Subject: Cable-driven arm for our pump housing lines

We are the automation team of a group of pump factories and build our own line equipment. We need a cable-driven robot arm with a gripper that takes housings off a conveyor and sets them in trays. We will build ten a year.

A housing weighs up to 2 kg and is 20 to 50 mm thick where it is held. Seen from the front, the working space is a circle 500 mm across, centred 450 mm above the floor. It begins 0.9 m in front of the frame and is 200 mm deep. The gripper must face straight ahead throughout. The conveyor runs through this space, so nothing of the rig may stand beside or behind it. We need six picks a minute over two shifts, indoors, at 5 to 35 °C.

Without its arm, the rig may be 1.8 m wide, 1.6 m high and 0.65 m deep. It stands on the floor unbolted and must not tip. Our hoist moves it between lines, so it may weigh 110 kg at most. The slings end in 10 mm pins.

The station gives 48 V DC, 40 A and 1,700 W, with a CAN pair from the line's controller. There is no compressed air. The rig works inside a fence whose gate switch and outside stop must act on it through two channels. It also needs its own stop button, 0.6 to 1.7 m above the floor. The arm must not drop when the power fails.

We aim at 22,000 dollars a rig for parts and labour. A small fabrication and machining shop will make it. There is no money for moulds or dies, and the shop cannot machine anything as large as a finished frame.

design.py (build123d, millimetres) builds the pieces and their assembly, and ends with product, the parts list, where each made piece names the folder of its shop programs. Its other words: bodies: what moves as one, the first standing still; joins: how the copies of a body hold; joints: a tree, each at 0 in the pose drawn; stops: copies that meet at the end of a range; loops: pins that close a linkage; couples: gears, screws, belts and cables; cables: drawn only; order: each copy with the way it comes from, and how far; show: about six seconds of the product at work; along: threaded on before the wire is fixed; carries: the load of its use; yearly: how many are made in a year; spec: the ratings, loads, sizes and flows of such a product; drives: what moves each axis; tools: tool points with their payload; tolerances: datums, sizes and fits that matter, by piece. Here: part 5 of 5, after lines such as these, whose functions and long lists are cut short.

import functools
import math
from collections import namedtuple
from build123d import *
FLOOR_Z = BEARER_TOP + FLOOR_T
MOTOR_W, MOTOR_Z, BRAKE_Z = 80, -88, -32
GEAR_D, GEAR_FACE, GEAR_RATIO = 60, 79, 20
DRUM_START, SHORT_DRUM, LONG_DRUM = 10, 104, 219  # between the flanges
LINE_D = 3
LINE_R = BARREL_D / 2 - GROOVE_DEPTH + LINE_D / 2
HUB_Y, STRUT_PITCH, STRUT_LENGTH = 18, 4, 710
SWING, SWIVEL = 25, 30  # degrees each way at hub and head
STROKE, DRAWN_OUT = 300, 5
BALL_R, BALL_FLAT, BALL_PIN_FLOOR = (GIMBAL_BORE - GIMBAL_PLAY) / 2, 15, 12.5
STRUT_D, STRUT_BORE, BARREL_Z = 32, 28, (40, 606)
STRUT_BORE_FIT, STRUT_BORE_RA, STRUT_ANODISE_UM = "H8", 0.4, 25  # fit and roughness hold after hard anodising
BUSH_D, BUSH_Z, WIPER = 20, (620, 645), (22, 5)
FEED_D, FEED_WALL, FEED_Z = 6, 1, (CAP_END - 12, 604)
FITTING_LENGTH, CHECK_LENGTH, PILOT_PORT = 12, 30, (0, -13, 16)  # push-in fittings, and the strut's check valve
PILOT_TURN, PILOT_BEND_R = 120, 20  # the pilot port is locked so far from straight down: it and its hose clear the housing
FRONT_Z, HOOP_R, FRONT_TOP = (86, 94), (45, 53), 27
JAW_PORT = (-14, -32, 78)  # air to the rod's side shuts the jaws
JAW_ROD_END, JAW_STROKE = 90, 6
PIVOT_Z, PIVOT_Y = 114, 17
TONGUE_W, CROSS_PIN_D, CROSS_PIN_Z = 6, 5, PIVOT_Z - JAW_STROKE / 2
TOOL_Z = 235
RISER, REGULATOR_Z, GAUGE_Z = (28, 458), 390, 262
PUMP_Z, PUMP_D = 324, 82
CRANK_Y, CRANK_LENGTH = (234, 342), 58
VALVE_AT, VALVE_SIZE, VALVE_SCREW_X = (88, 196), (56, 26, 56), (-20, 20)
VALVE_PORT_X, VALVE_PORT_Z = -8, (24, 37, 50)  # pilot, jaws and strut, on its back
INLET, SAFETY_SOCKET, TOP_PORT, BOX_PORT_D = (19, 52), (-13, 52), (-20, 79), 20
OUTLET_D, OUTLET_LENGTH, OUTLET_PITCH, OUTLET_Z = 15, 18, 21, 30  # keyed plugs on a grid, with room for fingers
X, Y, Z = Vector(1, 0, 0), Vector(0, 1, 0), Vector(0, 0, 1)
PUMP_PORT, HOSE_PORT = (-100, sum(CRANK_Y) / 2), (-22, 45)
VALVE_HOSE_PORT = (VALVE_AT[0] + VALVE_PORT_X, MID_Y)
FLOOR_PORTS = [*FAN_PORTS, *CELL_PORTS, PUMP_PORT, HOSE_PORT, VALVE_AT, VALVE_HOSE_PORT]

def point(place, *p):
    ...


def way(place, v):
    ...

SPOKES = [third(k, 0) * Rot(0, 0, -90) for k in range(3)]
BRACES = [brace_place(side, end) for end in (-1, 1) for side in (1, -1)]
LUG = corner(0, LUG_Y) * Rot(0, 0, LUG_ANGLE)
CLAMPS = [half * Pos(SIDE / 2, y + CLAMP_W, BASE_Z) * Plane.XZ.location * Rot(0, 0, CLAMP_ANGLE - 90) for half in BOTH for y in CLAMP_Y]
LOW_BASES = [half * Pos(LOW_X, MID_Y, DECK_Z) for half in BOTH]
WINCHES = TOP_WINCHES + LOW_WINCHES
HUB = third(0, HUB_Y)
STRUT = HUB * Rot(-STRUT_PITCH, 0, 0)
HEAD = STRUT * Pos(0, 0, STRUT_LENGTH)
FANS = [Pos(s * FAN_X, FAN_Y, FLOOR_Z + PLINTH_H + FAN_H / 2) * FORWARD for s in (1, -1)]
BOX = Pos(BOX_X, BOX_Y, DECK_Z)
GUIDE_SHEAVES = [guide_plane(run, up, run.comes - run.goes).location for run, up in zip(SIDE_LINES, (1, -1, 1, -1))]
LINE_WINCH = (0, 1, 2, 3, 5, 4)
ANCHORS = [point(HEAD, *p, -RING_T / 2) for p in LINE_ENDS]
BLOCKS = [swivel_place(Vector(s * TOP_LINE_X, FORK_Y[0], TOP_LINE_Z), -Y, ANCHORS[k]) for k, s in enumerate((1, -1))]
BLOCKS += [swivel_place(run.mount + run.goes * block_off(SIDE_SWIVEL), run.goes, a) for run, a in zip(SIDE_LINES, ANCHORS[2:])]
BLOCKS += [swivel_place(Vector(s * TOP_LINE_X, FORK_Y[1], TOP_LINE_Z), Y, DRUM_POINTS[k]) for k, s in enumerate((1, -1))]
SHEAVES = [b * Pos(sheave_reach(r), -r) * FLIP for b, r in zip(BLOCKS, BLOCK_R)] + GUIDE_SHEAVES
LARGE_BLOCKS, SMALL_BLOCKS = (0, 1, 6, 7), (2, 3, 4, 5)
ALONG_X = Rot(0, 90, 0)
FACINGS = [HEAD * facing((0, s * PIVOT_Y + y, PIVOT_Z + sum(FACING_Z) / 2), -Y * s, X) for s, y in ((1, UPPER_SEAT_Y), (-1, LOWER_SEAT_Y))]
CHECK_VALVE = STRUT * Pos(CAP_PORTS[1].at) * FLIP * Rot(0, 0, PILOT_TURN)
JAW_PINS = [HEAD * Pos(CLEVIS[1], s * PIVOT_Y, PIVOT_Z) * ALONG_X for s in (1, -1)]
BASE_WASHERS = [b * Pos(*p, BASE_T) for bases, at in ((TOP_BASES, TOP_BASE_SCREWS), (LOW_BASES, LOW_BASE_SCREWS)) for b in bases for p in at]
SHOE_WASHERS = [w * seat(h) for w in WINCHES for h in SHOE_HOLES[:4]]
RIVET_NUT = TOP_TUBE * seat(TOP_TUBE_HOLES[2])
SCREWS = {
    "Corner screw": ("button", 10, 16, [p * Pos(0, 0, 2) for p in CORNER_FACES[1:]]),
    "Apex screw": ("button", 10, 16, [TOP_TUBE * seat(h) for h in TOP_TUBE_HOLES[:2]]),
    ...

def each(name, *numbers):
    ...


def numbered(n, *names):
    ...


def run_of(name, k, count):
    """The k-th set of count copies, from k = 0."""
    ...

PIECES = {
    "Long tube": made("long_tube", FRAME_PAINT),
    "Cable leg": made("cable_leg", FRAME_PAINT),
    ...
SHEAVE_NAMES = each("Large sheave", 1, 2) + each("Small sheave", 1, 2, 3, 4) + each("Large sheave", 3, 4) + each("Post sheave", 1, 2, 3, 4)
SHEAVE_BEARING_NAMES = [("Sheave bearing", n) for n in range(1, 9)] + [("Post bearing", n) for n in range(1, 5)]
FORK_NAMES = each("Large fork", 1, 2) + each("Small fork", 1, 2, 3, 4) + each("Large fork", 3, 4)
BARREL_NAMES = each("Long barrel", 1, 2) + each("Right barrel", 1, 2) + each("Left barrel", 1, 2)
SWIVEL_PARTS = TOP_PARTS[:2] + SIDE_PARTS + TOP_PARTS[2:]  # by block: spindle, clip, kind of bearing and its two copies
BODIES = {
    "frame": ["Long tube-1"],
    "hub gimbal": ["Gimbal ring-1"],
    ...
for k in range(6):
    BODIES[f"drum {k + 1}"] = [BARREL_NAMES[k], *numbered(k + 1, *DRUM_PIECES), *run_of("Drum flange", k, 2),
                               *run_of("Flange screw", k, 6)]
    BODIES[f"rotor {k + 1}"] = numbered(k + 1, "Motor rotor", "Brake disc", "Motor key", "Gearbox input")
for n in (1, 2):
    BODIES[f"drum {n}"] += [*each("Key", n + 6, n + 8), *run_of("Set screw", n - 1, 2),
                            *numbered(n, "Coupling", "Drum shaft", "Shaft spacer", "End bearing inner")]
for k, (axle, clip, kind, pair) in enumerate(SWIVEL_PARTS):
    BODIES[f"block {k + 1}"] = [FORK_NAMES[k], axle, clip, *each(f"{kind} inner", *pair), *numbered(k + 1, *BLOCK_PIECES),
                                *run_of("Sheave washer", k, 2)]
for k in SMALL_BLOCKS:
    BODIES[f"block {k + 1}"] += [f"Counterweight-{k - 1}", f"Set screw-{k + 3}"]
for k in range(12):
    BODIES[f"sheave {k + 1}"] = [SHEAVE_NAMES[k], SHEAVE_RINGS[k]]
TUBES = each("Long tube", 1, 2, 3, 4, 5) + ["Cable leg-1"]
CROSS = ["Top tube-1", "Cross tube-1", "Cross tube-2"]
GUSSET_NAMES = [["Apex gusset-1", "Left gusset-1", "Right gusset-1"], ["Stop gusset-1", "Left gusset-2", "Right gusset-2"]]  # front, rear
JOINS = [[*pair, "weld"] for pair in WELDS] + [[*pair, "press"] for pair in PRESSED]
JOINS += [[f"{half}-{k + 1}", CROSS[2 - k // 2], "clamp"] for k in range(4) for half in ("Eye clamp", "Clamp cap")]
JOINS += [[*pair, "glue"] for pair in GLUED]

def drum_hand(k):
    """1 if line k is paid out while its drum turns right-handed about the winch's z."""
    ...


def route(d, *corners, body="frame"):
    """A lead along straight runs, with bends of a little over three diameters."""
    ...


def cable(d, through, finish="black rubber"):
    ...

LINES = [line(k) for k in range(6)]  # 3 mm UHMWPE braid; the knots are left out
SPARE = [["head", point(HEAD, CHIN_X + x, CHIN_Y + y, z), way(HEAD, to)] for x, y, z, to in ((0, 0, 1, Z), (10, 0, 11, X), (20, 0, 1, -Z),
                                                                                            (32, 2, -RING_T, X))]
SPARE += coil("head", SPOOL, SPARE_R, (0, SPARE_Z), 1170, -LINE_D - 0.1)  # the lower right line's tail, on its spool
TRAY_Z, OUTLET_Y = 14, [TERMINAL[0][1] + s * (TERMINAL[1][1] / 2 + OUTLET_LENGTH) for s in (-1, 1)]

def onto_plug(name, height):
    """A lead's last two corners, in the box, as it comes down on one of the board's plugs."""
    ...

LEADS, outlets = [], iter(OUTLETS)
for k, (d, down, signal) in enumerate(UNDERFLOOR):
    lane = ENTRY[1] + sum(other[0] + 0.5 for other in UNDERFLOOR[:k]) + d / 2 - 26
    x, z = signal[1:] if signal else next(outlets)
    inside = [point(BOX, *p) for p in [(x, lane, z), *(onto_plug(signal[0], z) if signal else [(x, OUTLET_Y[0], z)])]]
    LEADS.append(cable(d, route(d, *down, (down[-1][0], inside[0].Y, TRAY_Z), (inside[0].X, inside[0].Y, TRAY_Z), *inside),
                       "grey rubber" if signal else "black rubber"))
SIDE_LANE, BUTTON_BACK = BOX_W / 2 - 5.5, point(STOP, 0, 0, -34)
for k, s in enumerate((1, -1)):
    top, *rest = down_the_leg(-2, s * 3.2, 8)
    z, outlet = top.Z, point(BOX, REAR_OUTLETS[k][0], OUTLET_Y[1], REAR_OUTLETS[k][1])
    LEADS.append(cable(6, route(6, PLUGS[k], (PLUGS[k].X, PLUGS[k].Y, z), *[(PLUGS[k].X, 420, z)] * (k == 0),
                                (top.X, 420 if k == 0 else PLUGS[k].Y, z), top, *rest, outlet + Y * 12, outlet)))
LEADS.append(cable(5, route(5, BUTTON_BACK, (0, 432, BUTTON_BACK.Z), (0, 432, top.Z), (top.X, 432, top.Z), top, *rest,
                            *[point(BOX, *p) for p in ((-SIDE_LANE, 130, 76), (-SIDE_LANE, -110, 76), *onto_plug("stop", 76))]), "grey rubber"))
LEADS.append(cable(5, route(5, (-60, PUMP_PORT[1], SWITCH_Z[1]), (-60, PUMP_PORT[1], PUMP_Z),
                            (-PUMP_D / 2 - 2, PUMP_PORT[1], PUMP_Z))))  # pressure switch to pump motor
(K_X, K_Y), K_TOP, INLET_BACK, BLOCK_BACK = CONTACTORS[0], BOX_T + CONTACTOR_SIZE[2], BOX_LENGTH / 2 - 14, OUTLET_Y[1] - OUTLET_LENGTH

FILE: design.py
BOX_WIRES = [
    (4, [(K_X, INLET_BACK, INLET[1]), (K_X, K_Y + 7, INLET[1]), (K_X, K_Y + 7, K_TOP)]),  # inlet to a stud on the first contactor's top
    (4, [(K_X, K_Y - 7, K_TOP), (K_X, K_Y - 7, 50), (-K_X, K_Y - 7, 50), (-K_X, K_Y - 7, K_TOP)]),  # on to the second
    (4, [(-K_X, K_Y + 7, K_TOP), (-K_X, K_Y + 7, 58), (-26, 110, 58), (-26, BLOCK_BACK, 58)]),  # and to the distribution block
    (4, [(INLET[0] + 6, y, INLET[1] + 3) for y in (INLET_BACK, BLOCK_BACK)]),  # return, from distribution block to inlet
    (3, [(INLET[0], INLET_BACK, INLET[1] + 7), (INLET[0], 150, INLET[1] + 7), (SIDE_LANE, 115, 82), (SIDE_LANE, -36, 82),
         *onto_plug("supply", 82)]),  # inlet to board, with the host's CAN pair
    (3, [(OUTLET_PITCH, OUTLET_Y[0] + OUTLET_LENGTH, 70), *onto_plug("drives", 70)]),  # the drives' CAN loop and fan signals to the board
    (4, [(SAFETY_SOCKET[0], INLET_BACK, 56), (SAFETY_SOCKET[0], 159, 56), (-SIDE_LANE, 143, 62), (-SIDE_LANE, -120, 62),
         *onto_plug("outside", 62)]),  # safety socket to board
    *[(3, [(s * 29, K_Y - 9, K_TOP), (s * 29, K_Y - 9, 47), (s * SIDE_LANE, 104, 47), (s * SIDE_LANE, -110, 47),
           *[(x + 3 * s, y, z) for x, y, z in onto_plug("coils", 47)]]) for s in (1, -1)],  # each contactor's coil and mirror contact to the board
]

LEADS += [cable(d, route(d, *[point(BOX, *p) for p in corners]), "red rubber") for d, corners in BOX_WIRES]
HOSES = [cable(6, route(6, (-44, RISER[1], REGULATOR_Z), (-68, RISER[1], REGULATOR_Z), (-68, 504, REGULATOR_Z), (-68, 504, 64), (20, 504, 64),
                        (20, 204, 64), (VALVE_AT[0] - VALVE_SIZE[0] / 2, 204, 64)))]
# The hoses for pilot, jaws and strut: how far behind the hub each one bows, and its way into its fitting there.
PILOT = CHECK_VALVE * Pos(PILOT_PORT)
HUB_HOSES = [(95, [(point(PILOT, 0, -PILOT_BEND_R, PILOT_BEND_R), way(STRUT, Z)), (PILOT.position, way(PILOT, Y))]),
             (130, [(point(STRUT, 0, 0, -BALL_FLAT - FITTING_LENGTH), way(STRUT, Z))]),
             (115, [(point(CHECK_VALVE, 0, 0, CHECK_LENGTH), way(STRUT, Z))])]
for k, (bow, ends) in enumerate(HUB_HOSES):
    (x0, y0), (x, y), z, off = VALVE_HOSE_PORT, HOSE_PORT, FLOOR_Z + VALVE_PORT_Z[k], 4.5 * (k - 1)
    corners = [(x0, VALVE_AT[1] + VALVE_SIZE[1] / 2 + FITTING_LENGTH, z), (x0, y0 + off, z), (x0, y0 + off, TRAY_Z + 8), (x - off, y0 + off, TRAY_Z + 8),
               (x - off, y, TRAY_Z + 8), (x - off, y, 290), (x - off, bow, 360), (x - off, bow, 385)]
    HOSES.append(cable(4, route(4, *corners) + [["strut", at, to] for at, to in ends]))
CUP_LOOP = [((0, 12.5, 39.5), Y), ((-14, 26.5, 35), -X), ((-28, 12.5, 33), -Y), ((-26, -15, 31), Vector(0.5, -0.85, 0).normalized()),
            ((-21.5, -21.4, 31), Vector(0.58, -0.81, 0).normalized()), ((*JAW_PORT[:2], 44), Z), ((*JAW_PORT[:2], JAW_PORT[2] - 9), Z)]
HOSES.append(cable(4, [["rod", point(HEAD, 0, 0, BALL_FLAT + FITTING_LENGTH), way(HEAD, Z)]]  # to the jaws, with slack for the head's gimbal
                   + [["head", point(HEAD, *at), way(HEAD, to)] for at, to in CUP_LOOP]))


# ---------------------------------------------------------------- axes and drives
def hinge(name, on, moves, place, axis=Z, **more):
    return {"name": name, "type": "hinge", "on": on, "moves": moves, "at": list(place.position), "axis": list(way(place, axis)), **more}


def slide(name, on, moves, place, span):
    return {"name": name, "type": "slide", "on": on, "moves": moves, "at": list(place.position), "axis": list(way(place, Z)), "range": span}


SWIVEL_RANGES = [[-62, 62]] * 2 + [[-50, 70]] * 2 + [[-70, 50]] * 2 + [[-3, 3]] * 2  # as far as the lines take them
JOINTS = [
    hinge("yaw", "frame", "hub gimbal", HUB, Y, range=[-SWING, SWING]),
    hinge("pitch", "hub gimbal", "strut", HUB, -X, range=[-SWING - STRUT_PITCH, SWING - STRUT_PITCH]),
    # The rod is also free to turn in the barrel: the lines hold the head's roll
    slide("reach", "strut", "rod", STRUT * Pos(0, 0, BUSH_Z[0]), [-DRAWN_OUT, STROKE - DRAWN_OUT]),
    hinge("head pitch", "rod", "head gimbal", HEAD, -X, range=[-SWIVEL, SWIVEL]),
    hinge("head yaw", "head gimbal", "head", HEAD, Y, range=[-SWIVEL, SWIVEL]),
    slide("grip", "head", "jaw piston", HEAD * Pos(0, 0, FRONT_Z[0]), [0, JAW_STROKE]),
    hinge("upper jaw", "head", "upper jaw", HEAD * Pos(0, PIVOT_Y, PIVOT_Z), -X),
    hinge("lower jaw", "head", "lower jaw", HEAD * Pos(0, -PIVOT_Y, PIVOT_Z), X),
    *[hinge(f"fan {k + 1}", "frame", f"fan {k + 1}", p * Pos(0, 0, -60)) for k, p in enumerate(FANS)],
    hinge("pump", "frame", "pump rotor", Pos(0, sum(CRANK_Y) / 2, PUMP_Z), Y),
    *[hinge(f"winch {k + 1}", "frame", f"drum {k + 1}", w * Pos(0, 0, DRUM_START + 5)) for k, w in enumerate(WINCHES)],
    *[hinge(f"rotor {k + 1}", "frame", f"rotor {k + 1}", w * Pos(0, 0, BRAKE_Z)) for k, w in enumerate(WINCHES)],
    *[hinge(f"swivel {k + 1}", "frame", f"block {k + 1}", b, X, range=SWIVEL_RANGES[k], holds_by="load")
      for k, b in enumerate(BLOCKS)],  # the taut line turns each block into its plane
    *[hinge(f"sheave {k + 1}", f"block {k + 1}" if k < 8 else "frame", f"sheave {k + 1}", s) for k, s in enumerate(SHEAVES)],
]
AXES = {j["name"]: j for j in JOINTS}


def lever(k, joint):
    """Millimetres of line k paid out for a radian of that joint, in the pose as drawn."""
    return LINES[k][-1][2].dot(Vector(AXES[joint]["axis"]).cross(ANCHORS[k] - Vector(AXES[joint]["at"])))


def drum_ratio(k, joint):
    return drum_hand(k) * lever(k, joint) / LINE_R


# The top pair of lines lifts the strut, the side pairs swing it, and the difference within a pair turns the head;
# every drum follows all five axes, and is listed with the one that takes most of its line, at the ratio of this pose
COUPLES = [{"follows": f"winch {LINE_WINCH[k] + 1}", "drive": joint, "ratio": round(drum_ratio(k, joint), 2), "cable": True}
           for k, joint in enumerate(["pitch"] * 2 + ["yaw"] * 4)]
COUPLES += [{"follows": f"rotor {k}", "drive": f"winch {k}", "ratio": GEAR_RATIO, "between": [f"Gearbox input-{k}", f"Gearbox output-{k}"],
             "unit": True} for k in range(1, 7)]

AIR_BAR, CUT_IN_BAR, TANK_BAR = 6.5, 7, 8
SEAL_DRAG, JAW_SPRING = 25, 30  # newtons


def line_drive(joint, winch, rated, **more):
    return {"joint": joint, "by": [f"Motor case-{winch}", f"Motor rotor-{winch}"], "rated": rated, "peak": round(rated * CUT_IN_BAR / AIR_BAR, 1),
            "speed": 25, "brake": True, **more}


def air_drive(joint, by, bore_d, rod_d, speed, loss):
    rated, peak = (round(math.pi / 4 * (bore_d**2 - rod_d**2) * bar / 10 - loss) for bar in (AIR_BAR, CUT_IN_BAR))
    return {"joint": joint, "by": by, "rated": rated, "peak": peak, "speed": speed}


# A winch pulls 168 N (0.64 N m, 20:1 at 92 %), and twice that for a moment. Every line pulls against the strut's 357 N, and that limits
# the gimbal axes: their torques are what the lines give in this pose with the other axes in balance.
# The controller keeps the strut within a cone of 25 degrees, the head within 30 degrees of it and the gripper within 45 degrees of level;
# there 2 kg ask up to 160 N of a line and 295 N of the strut, and every line stays taut.
# The absolute encoders keep the lines' lengths without power. After reeving, each is zeroed with its line's whipped mark at the keeper pin.
# The six winches work the four gimbal axes together, and draw the rod in against its air; each axis names one of them
DRIVES = [
    line_drive("yaw", 3, 57), line_drive("pitch", 1, 94), air_drive("reach", ["Strut barrel-1", "Piston-1"], STRUT_BORE, FEED_D, 300, SEAL_DRAG),
    line_drive("head pitch", 2, 15, **{"with": "pitch"}), line_drive("head yaw", 6, 7, **{"with": "yaw"}),
    air_drive("grip", ["Jaw cylinder-1", "Jaw piston-1"], 40, 16, 10, JAW_SPRING),
    *[{"joint": f"fan {k}", "by": [f"Fan motor-{k}", f"Fan impeller-{k}"], "rated": 0.3, "peak": 0.6, "speed": 8400} for k in (1, 2)],
    {"joint": "pump", "by": ["Pump motor-1", "Pump rotor-1"], "rated": 1.2, "peak": 3, "speed": 16800},
]


# ---------------------------------------------------------------- order of assembly
def put(names, direction=None, travel=0, place=Location()):
    step = {"put": [names] if isinstance(names, str) else list(names)}
    return step if direction is None else {**step, "from": [round(v, 6) for v in way(place, direction)], "travel": travel}


def drive_in(name, *numbers, beyond=2):
    """Steps that put those screws in along their axes, together where they are parallel."""
    *_, length, places = SCREWS[name]
    steps = {}
    for n in numbers or range(1, len(places) + 1):
        step = put(f"{name}-{n}", Z, length + beyond, places[n - 1])
        steps.setdefault(tuple(v + 0 for v in step["from"]), {**step, "put": []})["put"] += step["put"]
    return list(steps.values())


def drive_set(name, k, count):
    return drive_in(name, *range(k * count + 1, (k + 1) * count + 1))


def group(name, *steps):
    return {"group": name, "steps": list(steps)}


def bearing(name, n):
    return [f"{name} inner-{n}", f"{name} outer-{n}"]


def winch_steps(k):
    n, w, long = k + 1, WINCHES[k], k < 2
    drum = group(f"drum {n}", put(f"Drive hub-{n}"), put(BARREL_NAMES[k], -Z, 35, w), put(f"Idle hub-{n}", -Z, 20, w),
                 put(bearing("Drum bearing", n), -Z, 15, w), put(f"Drum flange-{2 * n - 1}", -Z, 10, w), put(f"Drum flange-{2 * n}", Z, 10, w),
                 *drive_set("Flange screw", k, 6))
    motor = group(f"motor {n}", put(numbered(n, "Motor case", "Motor stator", "Motor drive", "Motor rotor", "Brake", "Brake disc")),
                  put(f"Motor key-{n}", X, 40, w))
    gearbox = [put(numbered(n, "Gearbox case", "Gearbox input", "Gearbox output"), -Z, 125, w), *drive_set("Gearbox screw", k, 4),
               put(f"Key-{n}", X, 10, w)]
    shaft = [group(f"shaft {n}", put(f"Drum shaft-{n}"), put(each("Key", n + 6, n + 8), X, 12, w))] * long
    drive = [put(f"Coupling-{n}", Z, 35, w), put(f"@shaft {n}", Z, 35, w), put(run_of("Set screw", k, 2), -X, 20, w)] * long
    end = [put(f"Shaft spacer-{n}", Z, 35, w), put(f"End plate-{n}", Z, 20, w), put(bearing("End bearing", n), Z, 15, w)] * long
    cover = [put(("Rear cover-1", "Front cover-1")[k], Z, 10, w), *drive_set("Cover screw", k, 2)] if long else []
    winch = group(f"winch {n}", put(f"Bearing tube-{n}"), *gearbox, *drive, put(f"Motor cheek-{n}", -Z, 10, w), *drive_set("Tube screw", k, 3),
                  put(f"Cheek foot-{n}", -Z, 10, w), *drive_set("Cheek screw", k, 2), put(f"@drum {n}", Z, 115 + 145 * long, w), *end,
                  put(f"End washer-{n}", Z, 8, w), *drive_in("End screw", n), *cover, put(f"@motor {n}", -Z, 30, w),
                  *drive_in("Motor screw", *range(4 * k + 1, 4 * k + 5), beyond=72))
    return [drum, motor, *shaft, winch]


def block_steps(k):
    n, s = k + 1, SHEAVES[k]
    wheel = group(f"sheave {n}", put(SHEAVE_NAMES[k]), put(bearing(*SHEAVE_BEARING_NAMES[k]), Z, 12, s))
    if k >= 8:
        return [wheel]
    b = BLOCKS[k]
    wheel["steps"] += [put(f"Sheave washer-{2 * n - 1}", -Z, 5, s), put(f"Sheave washer-{2 * n}", Z, 5, s)]
    return [wheel, group(f"block {n}", put(FORK_NAMES[k]), put(SWIVEL_PARTS[k][0], -X, 15, b), put(f"@sheave {n}", X, 60, b),
                         put(f"Sheave pin-{n}", Z, 25, s), put(f"Pin clip-{n}", -X, 15, s), put(f"Keeper pin-{n}", Z, 22, b))]


def hang_block(k):
    b, (_, clip, kind, (front, rear)) = BLOCKS[k], SWIVEL_PARTS[k]
    weight = [put(f"Counterweight-{k - 1}", -X, 25, b), put(f"Set screw-{k + 3}", -Y, 8, b)] * (k in SMALL_BLOCKS)
    return [put(bearing(kind, front), X, 8, b), put(bearing(kind, rear), -X, 8, b), put(f"@block {k + 1}", X, 62, b),
            put(clip, -X, 20, b * ALONG_X), *weight]


def stub_steps(k):
    return [put(name, Z, 14, GUIDE_SHEAVES[k]) for name in (f"Line guard-{k + 1}", f"@sheave {k + 9}", f"Stub cap-{k + 1}")]


def partition_steps(k):
    n, inward = k + 1, (-X, X)[k]
    mounts = [group(f"side block {m + 1}", put(f"Side mount-{m + 1}"), *hang_block(m + 2)) for m in (2 * k, 2 * k + 1)]
    arm = group(f"arm {n}", put(f"Sheave arm-{n}"), *stub_steps(2 * k), *drive_in("Stub screw", n))
    post = group(f"post {n}", put(f"Load cell-{n}"), put(f"Guide post-{n}", -Z, 10), *stub_steps(2 * k + 1), put(f"Post foot-{n}", -Z, 14),
                 *drive_in("Post bolt", n), put(f"Cell channel-{n}", Y, 40), *drive_set("Cell screw", k, 2))
    wall = group(f"partition {n}", put(("Right", "Left")[k] + " partition-1"), *[put(f"@side block {m}", inward, 20) for m in (2 * n - 1, 2 * n)],
                 *drive_set("Mount screw", k, 4), put(f"@arm {n}", inward, 20), *drive_set("Arm screw", k, 2),
                 put(f"Channel packer-{n}", inward, 20), put(f"@post {n}", inward, 70), *drive_set("Channel screw", k, 4))
    return [*mounts, arm, post, wall]


ORDER = [
    group("top tube", put(CROSS[0]), put("Top sleeve-1", -Y, 350), put("Sleeve boss-1", X, 20), put(each("Sleeve lug", 1, 2), X, 20, LUG),
          put("Apex plug-1", -Y, 50), put("Apex plug-2", Y, 50)),
    *[group(f"spoke {k + 1}", put(f"Spoke-{k + 1}"), put(f"Spoke cap-{k + 1}", -X, 15, p)) for k, p in enumerate(SPOKES)],
    put(TUBES[0]), put(CROSS[1:], Y, 55), put(TUBES[1], -Y, 55), put(TUBES[2], -Y, 55), put("@top tube", Y, 65), *[put(t, Y, 65) for t in TUBES[3:]],
    put(["Blind plug-1", "Corner plug-2"], -Y, 25), put(each("Corner plug", 1, 3), Y, 25), put("Leg boss-1", -Y, 20),
    put(each("Front foot", 1, 2), -Z, 20),
    *[put(f"Brace-{k + 1}", -Y, 40, p) for k, p in enumerate(BRACES)],
    put(GUSSET_NAMES[0], -Y, 30), put(GUSSET_NAMES[1], Y, 30),
    {"put": each("Shelf rail", 1, 2), "path": [[0, 0, -130], [0, -560, 0]]},
    put(run_of("Bearer", 0, 4), -Z, 30), put(["Right deck-1", "Left deck-1"], Z, 25),
    *[put(f"@spoke {k + 1}", -X, 25, p) for k, p in enumerate(SPOKES)], put("Hub plate-1", Y, 20),
    put(each("Corner washer", 1, 3), -Y, 10), put(each("Corner washer", 2, 4), Y, 10), *drive_in("Corner screw"), *drive_in("Apex screw"),
    put("Rivet nut-1", Z, 16, RIVET_NUT), *drive_in("Vent screw"), *drive_in("Boss screw"), put(each("Leg grommet", 1, 2), -Y, 10),
    put("Lug bush-1", X, 40, LUG), *drive_in("Lug bolt"), put("Lug nut-1", Y, 16),
    *[step for k, c in enumerate(CLAMPS) for step in (group(f"clamp {k + 1}", put(f"Eye clamp-{k + 1}"), put(f"Eye bearing-{k + 1}", Z, 15, c)),
                                                      put(f"@clamp {k + 1}", Y, 30, c), put(f"Clamp cap-{k + 1}", -Y, 30, c))],
    *drive_in("Clamp screw"),
    group("gland", put("Gland-1"), put("Rod bush-1", Z, 35, STRUT), put("Wiper-1", Z, 10, STRUT), put("End buffer-1", -Z, 5, STRUT)),
    group("rod", put("Piston rod-1"), {"put": each("Rod seal", 1, 2), "in_place": "opened"}),
    group("piston", put("Piston-1"), {"put": ["Wear band-1", "Bore seal-2"], "in_place": "opened"}, put("Feed seal-1", Z, 30, STRUT),
          put("@rod", Z, 24, STRUT)),
    group("strut", put("Strut cap-1"), put("Gimbal ring-1", -Z, 30, HUB), put("Ball dowel-1", X, 20), put("Ball dowel-2", -X, 20),
          put("Hub housing-1", -Z, 35, HUB), put("Hub dowel-1", Z, 16), put("Hub dowel-2", -Z, 16),
          put("Check valve-1", -Z, 16, STRUT), put("Push fitting-1", -Z, 36, STRUT), put("Feed tube-1", Z, 15, STRUT),
          put("Hub buffer-1", Z, 55, STRUT), {"put": ["Bore seal-1"], "in_place": "opened"}, put("Strut barrel-1", Z, 570, STRUT),
          put("@piston", Z, 350, STRUT), put("@gland", Z, 92, STRUT)),
    {"put": ["@strut"], "path": [[0, 40, 0], list(way(STRUT, -Z) * 700)]}, *drive_in("Housing screw"),
    group("compressor", put(["Air tank-1", "Pump motor-1", "Pump crankcase-1", "Pump rotor-1", "Pump head-1", "Pump front cover-1",
                             "Pump rear cover-1", "Pump pipe-1"]), *drive_in("Pump screw"),
          {"put": ["Gauge-1"], "path": [[0, -9, 0], [90, 0, 0]]}, put(run_of("Tank foot", 0, 4), -Z, 15)),
    group("floor", put("Floor-1"), put(run_of("Floor grommet", 0, len(FLOOR_PORTS)), -Z, 8), put("@compressor", Z, 30),
          *[put([f"Fan housing-{k}", f"Fan motor-{k}", f"Fan impeller-{k}"], Z, 30) for k in (1, 2)], put("Valve block-1", X, 60),
          *drive_in("Unit screw"), *drive_in("Valve screw")),
    {"put": ["@floor"], "path": [[0, 0, 28], [0, 500, 0]]}, *drive_in("Floor screw", beyond=30),
    group("control box", put("Control box-1"), put(run_of("Standoff", 0, 4), -Z, 10), put(run_of("Clinch nut", 0, 2), -Z, 8),
          put(["Power inlet-1", "Safety socket-1"], Y, 20), put("Grommet-1", Y, 8),
          *[{"put": [f"Inlet nut-{n}"], "path": [[0, -16, 0], [x, 0, 0]]} for n, x in ((1, 45), (2, -50))]),
    put("@control box", Z, 80), put(each("Contactor", 1, 2), Z, 105), *drive_in("Terminal screw", 3, 4, 5, 6), put("Terminal block-1", Z, 105),
    *drive_in("Terminal screw", 1, 2), *drive_in("Box screw"), put("Controller board-1", Z, 100), *drive_in("Board screw"),
    put("Stop button-1", Y, 40), put("Button nut-1", -Y, 40),
    put(run_of("Cable saddle", 0, 4), -Z, 8), *drive_in("Saddle screw"),
    *[step for k in range(12) for step in block_steps(k)], *partition_steps(0), *partition_steps(1),
    *[{"put": [f"@partition {k}"], "path": [[0, 0, 30], [0, -520, 0]]} for k in (1, 2)], *drive_in("Wall screw"),
    group("front bridge", put("Front bridge-1"), *hang_block(0), *hang_block(1)),
    group("rear bridge", put("Rear bridge-1"), *hang_block(6), *hang_block(7), put("Centre post-1", Z, 20), *drive_in("Post screw")),
    put("@front bridge", -Z, 40), put("@rear bridge", -Z, 240), *drive_in("Bridge screw"),
    *[step for k in range(6) for step in winch_steps(k)],
    *[group(f"top set {k + 1}", put(f"Top base-{k + 1}"), put(f"Base grommet-{k + 1}", Z, 8), put(f"@winch {k + 1}", Z, 30),
            put(f"Motor guard-{k + 1}", Z, 140), *drive_set("Top plate screw", k, 4)) for k in (0, 1)],
    *[group(f"low set {k + 1}", put(base_name), put(run_of("Base grommet", k + 1, 2), Z, 8), put(each("Motor guard", *guards), Z, 20),
            put([*run_of("Guide bar", k, 2), *run_of("Keeper bar", k, 2)], X, 50, LOW_BASES[k]), *drive_in("Low plate screw", *fixings))
      for k, base_name, guards, fixings in ((0, "Right base-1", (3,), range(1, 11)), (1, "Left base-1", (4, 5), range(11, 23)))],
    put("@top set 1", X, 200), put("@top set 2", -X, 200), put("@low set 1", Z, 450), put("@low set 2", Z, 450),
    *[put(f"@winch {n}", Z, 450) for n in range(3, 7)],
    put(run_of("Base washer", 0, len(BASE_WASHERS + SHOE_WASHERS)), Z, 4), *drive_in("Base screw"),
    *drive_in("Foot screw"),  # on a top winch they are tightened last, with its drum turning freely
    put("Box lid-1", Z, 105), *drive_in("Lid screw"),
    group("jaw cylinder", put(["Jaw cylinder-1", "Jaw piston-1", "Air elbow-1", "Breather-1"]), put("Push yoke-1", Z, 14, HEAD)),
    *[group(f"jaw {k + 1}", put(name), put(f"Jaw facing-{k + 1}", Z, 25, FACINGS[k])) for k, name in enumerate(("Upper jaw-1", "Lower jaw-1"))],
    group("gripper", put("Head cage-1"), put(run_of("Insert", 0, 6), -Z, 10, HEAD), put("@jaw cylinder", -Z, 115, HEAD),
          put(run_of("Limiter", 0, 4), Z, 10, HEAD), *drive_in("Cylinder screw"), put("Gimbal cup-1", -Z, 45, HEAD),
          *drive_in("Cup screw", beyond=40), put("@jaw 1", Z, 30, HEAD), put("@jaw 2", -Y, 45, HEAD),
          put(each("Jaw pin", 1, 2), X, 38, HEAD), put(each("Jaw clip", 1, 2), -X, 20, JAW_PINS[0]), put("Cross pin-1", X, 30, HEAD)),
    group("head", put("Rod end-1"), put("Push fitting-2", Z, 8, HEAD), put("Gimbal ring-2", Z, 36, HEAD), put("Ball dowel-3", X, 20),
          put("Ball dowel-4", -X, 20), put("Head ring-1", Z, 36, HEAD), put("Head dowel-1", Y, 60, HEAD), put("Head dowel-2", -Y, 100, HEAD),
          put("@gripper", Z, 30, HEAD), *drive_in("Cage screw"), put("Trim spool-1", -Z, 10, HEAD),
          *drive_in("Spool screw")),
    put("@head", Z, 26, HEAD),
]


def pose(seconds, elapsed, grip, reach, yaw, pitch, nod):
    head = HUB * Rot(0, yaw, 0) * Rot(-STRUT_PITCH - pitch, 0, 0) * Pos(0, 0, STRUT_LENGTH + reach) * Rot(-nod, 0, 0) * Rot(0, -yaw, 0)
    eyes = [point(block.inverse() * head * HEAD.inverse(), anchor) for block, anchor in zip(BLOCKS, ANCHORS)]
    swivels = {f"swivel {k + 1}": round(math.degrees(math.atan2(-eye.Z, -eye.Y)), 1) for k, eye in enumerate(eyes)}
    return {"move": {"grip": grip, "reach": reach, "yaw": yaw, "head yaw": -yaw, "pitch": pitch, "head pitch": nod, "fan 1": 360 * elapsed,
                     "fan 2": 360 * elapsed, **swivels}, "seconds": seconds}


product = {
    "name": "Cable-driven robot arm rig",
    "yearly": 10,
    "pieces": PIECES,
    "tolerances": {"Strut barrel": {"features": [{"at": [STRUT_BORE / 2, 0, sum(BARREL_Z) / 2], "size": STRUT_BORE_FIT, "ra": STRUT_BORE_RA}]}},
    "bodies": BODIES,
    "joins": JOINS,
    "joints": JOINTS,
    "stops": [{"joint": "reach", "at": -DRAWN_OUT, "between": ["Rod end-1", "Gland-1"]},
              {"joint": "reach", "at": STROKE - DRAWN_OUT, "between": ["Piston-1", "End buffer-1"]},
              {"joint": "grip", "at": 0, "between": ["Upper jaw-1", "Lower jaw-1"]},
              {"joint": "grip", "at": JAW_STROKE, "between": ["Jaw piston-1", "Jaw cylinder-1"]}],
    "loops": [{"between": [body, "jaw piston"], "type": "slot", "at": list(point(HEAD, 0, 0, CROSS_PIN_Z)), "axis": list(X),
               "along": list(way(HEAD, Vector(0, s * PIVOT_Y, JAW_STROKE / 2).normalized()))} for body, s in (("upper jaw", 1), ("lower jaw", -1))],
    "couples": COUPLES,
    "drives": DRIVES,
    "carries": [{"on": ["Lower jaw-1"], "newtons": 20}],
    "tools": [{"on": "Lower jaw-1", "at": list(point(HEAD, 0, 0, TOOL_Z)), "payload_kg": 2}],
    # Rails. 48 V, 40 A, at the power inlet, from an isolated supply outside with its own breaker and brake chopper. It feeds the board
    # (0.3 A, fused there) and, through two contactors in series, the fused distribution block:
    #   six servo drives (5 A rated, 10 A peak each, 23 A together at most; a 6 mm hybrid lead each with power and CAN;
    #   each drive reads its encoder and lifts its brake),
    #   two fans (1.3 A, 4 mm leads with their speed signal) and the compressor (9 A, 6 mm lead, switched by its own pressure switch).
    # 24 V, 0.4 A, from the board's converter, in two stop channels. Each runs through one contact of the stop button (5 mm lead) and, by the
    #   safety socket, one of the fence's gate switch and outside stop, to one contactor's coil (0.06 A, 3 mm lead). The controller switches
    #   the coils on only when both mirror contacts show the contactors open. The valve block (0.2 A, 4 mm lead with the set value and the
    #   transducer's signal) is fed from the first channel.
    # 3.3 V, 0.5 A, on the board: controller with its oscillator, CAN transceivers for host and drives, and the two load cells' amplifiers
    #   (3 mm leads). The cells read the two lower lines; the other four are watched by their motors' current.
    # On a stop, drives, fans, compressor and valves lose their supply and the brakes set. The check valve loses its pilot air and shuts the
    #   strut's air in, as it does if a hose fails, and the jaws' valve shuts theirs in. The check valve's release lets the arm down for service.
    # Lines, drums and fans run in the open, so the rig works inside a fence, and runs only with the safety socket's loops closed.
    "cables": [cable(LINE_D, through) for through in [*LINES, SPARE]] + LEADS + HOSES,
    "order": ORDER,
    "show": [pose(1.5, 1.5, JAW_STROKE, 120, 18, -16, -22), pose(0.5, 2, JAW_STROKE, 280, 18, -16, -22), pose(0.5, 2.5, 0, 280, 18, -16, -22),
             pose(2, 4.5, 0, 100, -18, 13, -13), pose(0.5, 5, JAW_STROKE, 220, -18, 13, -13), pose(1, 6, 0, 0, 0, 0, 0)],
    "spec": {
        "grams": 85000,
        "volts": 48,
        "watts": 1700,
        "loads": [{"in": name, "bar": TANK_BAR} for name in ("Strut barrel-1", "Piston rod-1")],
        "flows": [{"of": "air", "bar": AIR_BAR, "in": list(point(STRUT, 0, 0, -BALL_FLAT)), "out": list(point(HEAD, 0, 0, BALL_FLAT)), "bore": 2}],
    },
}
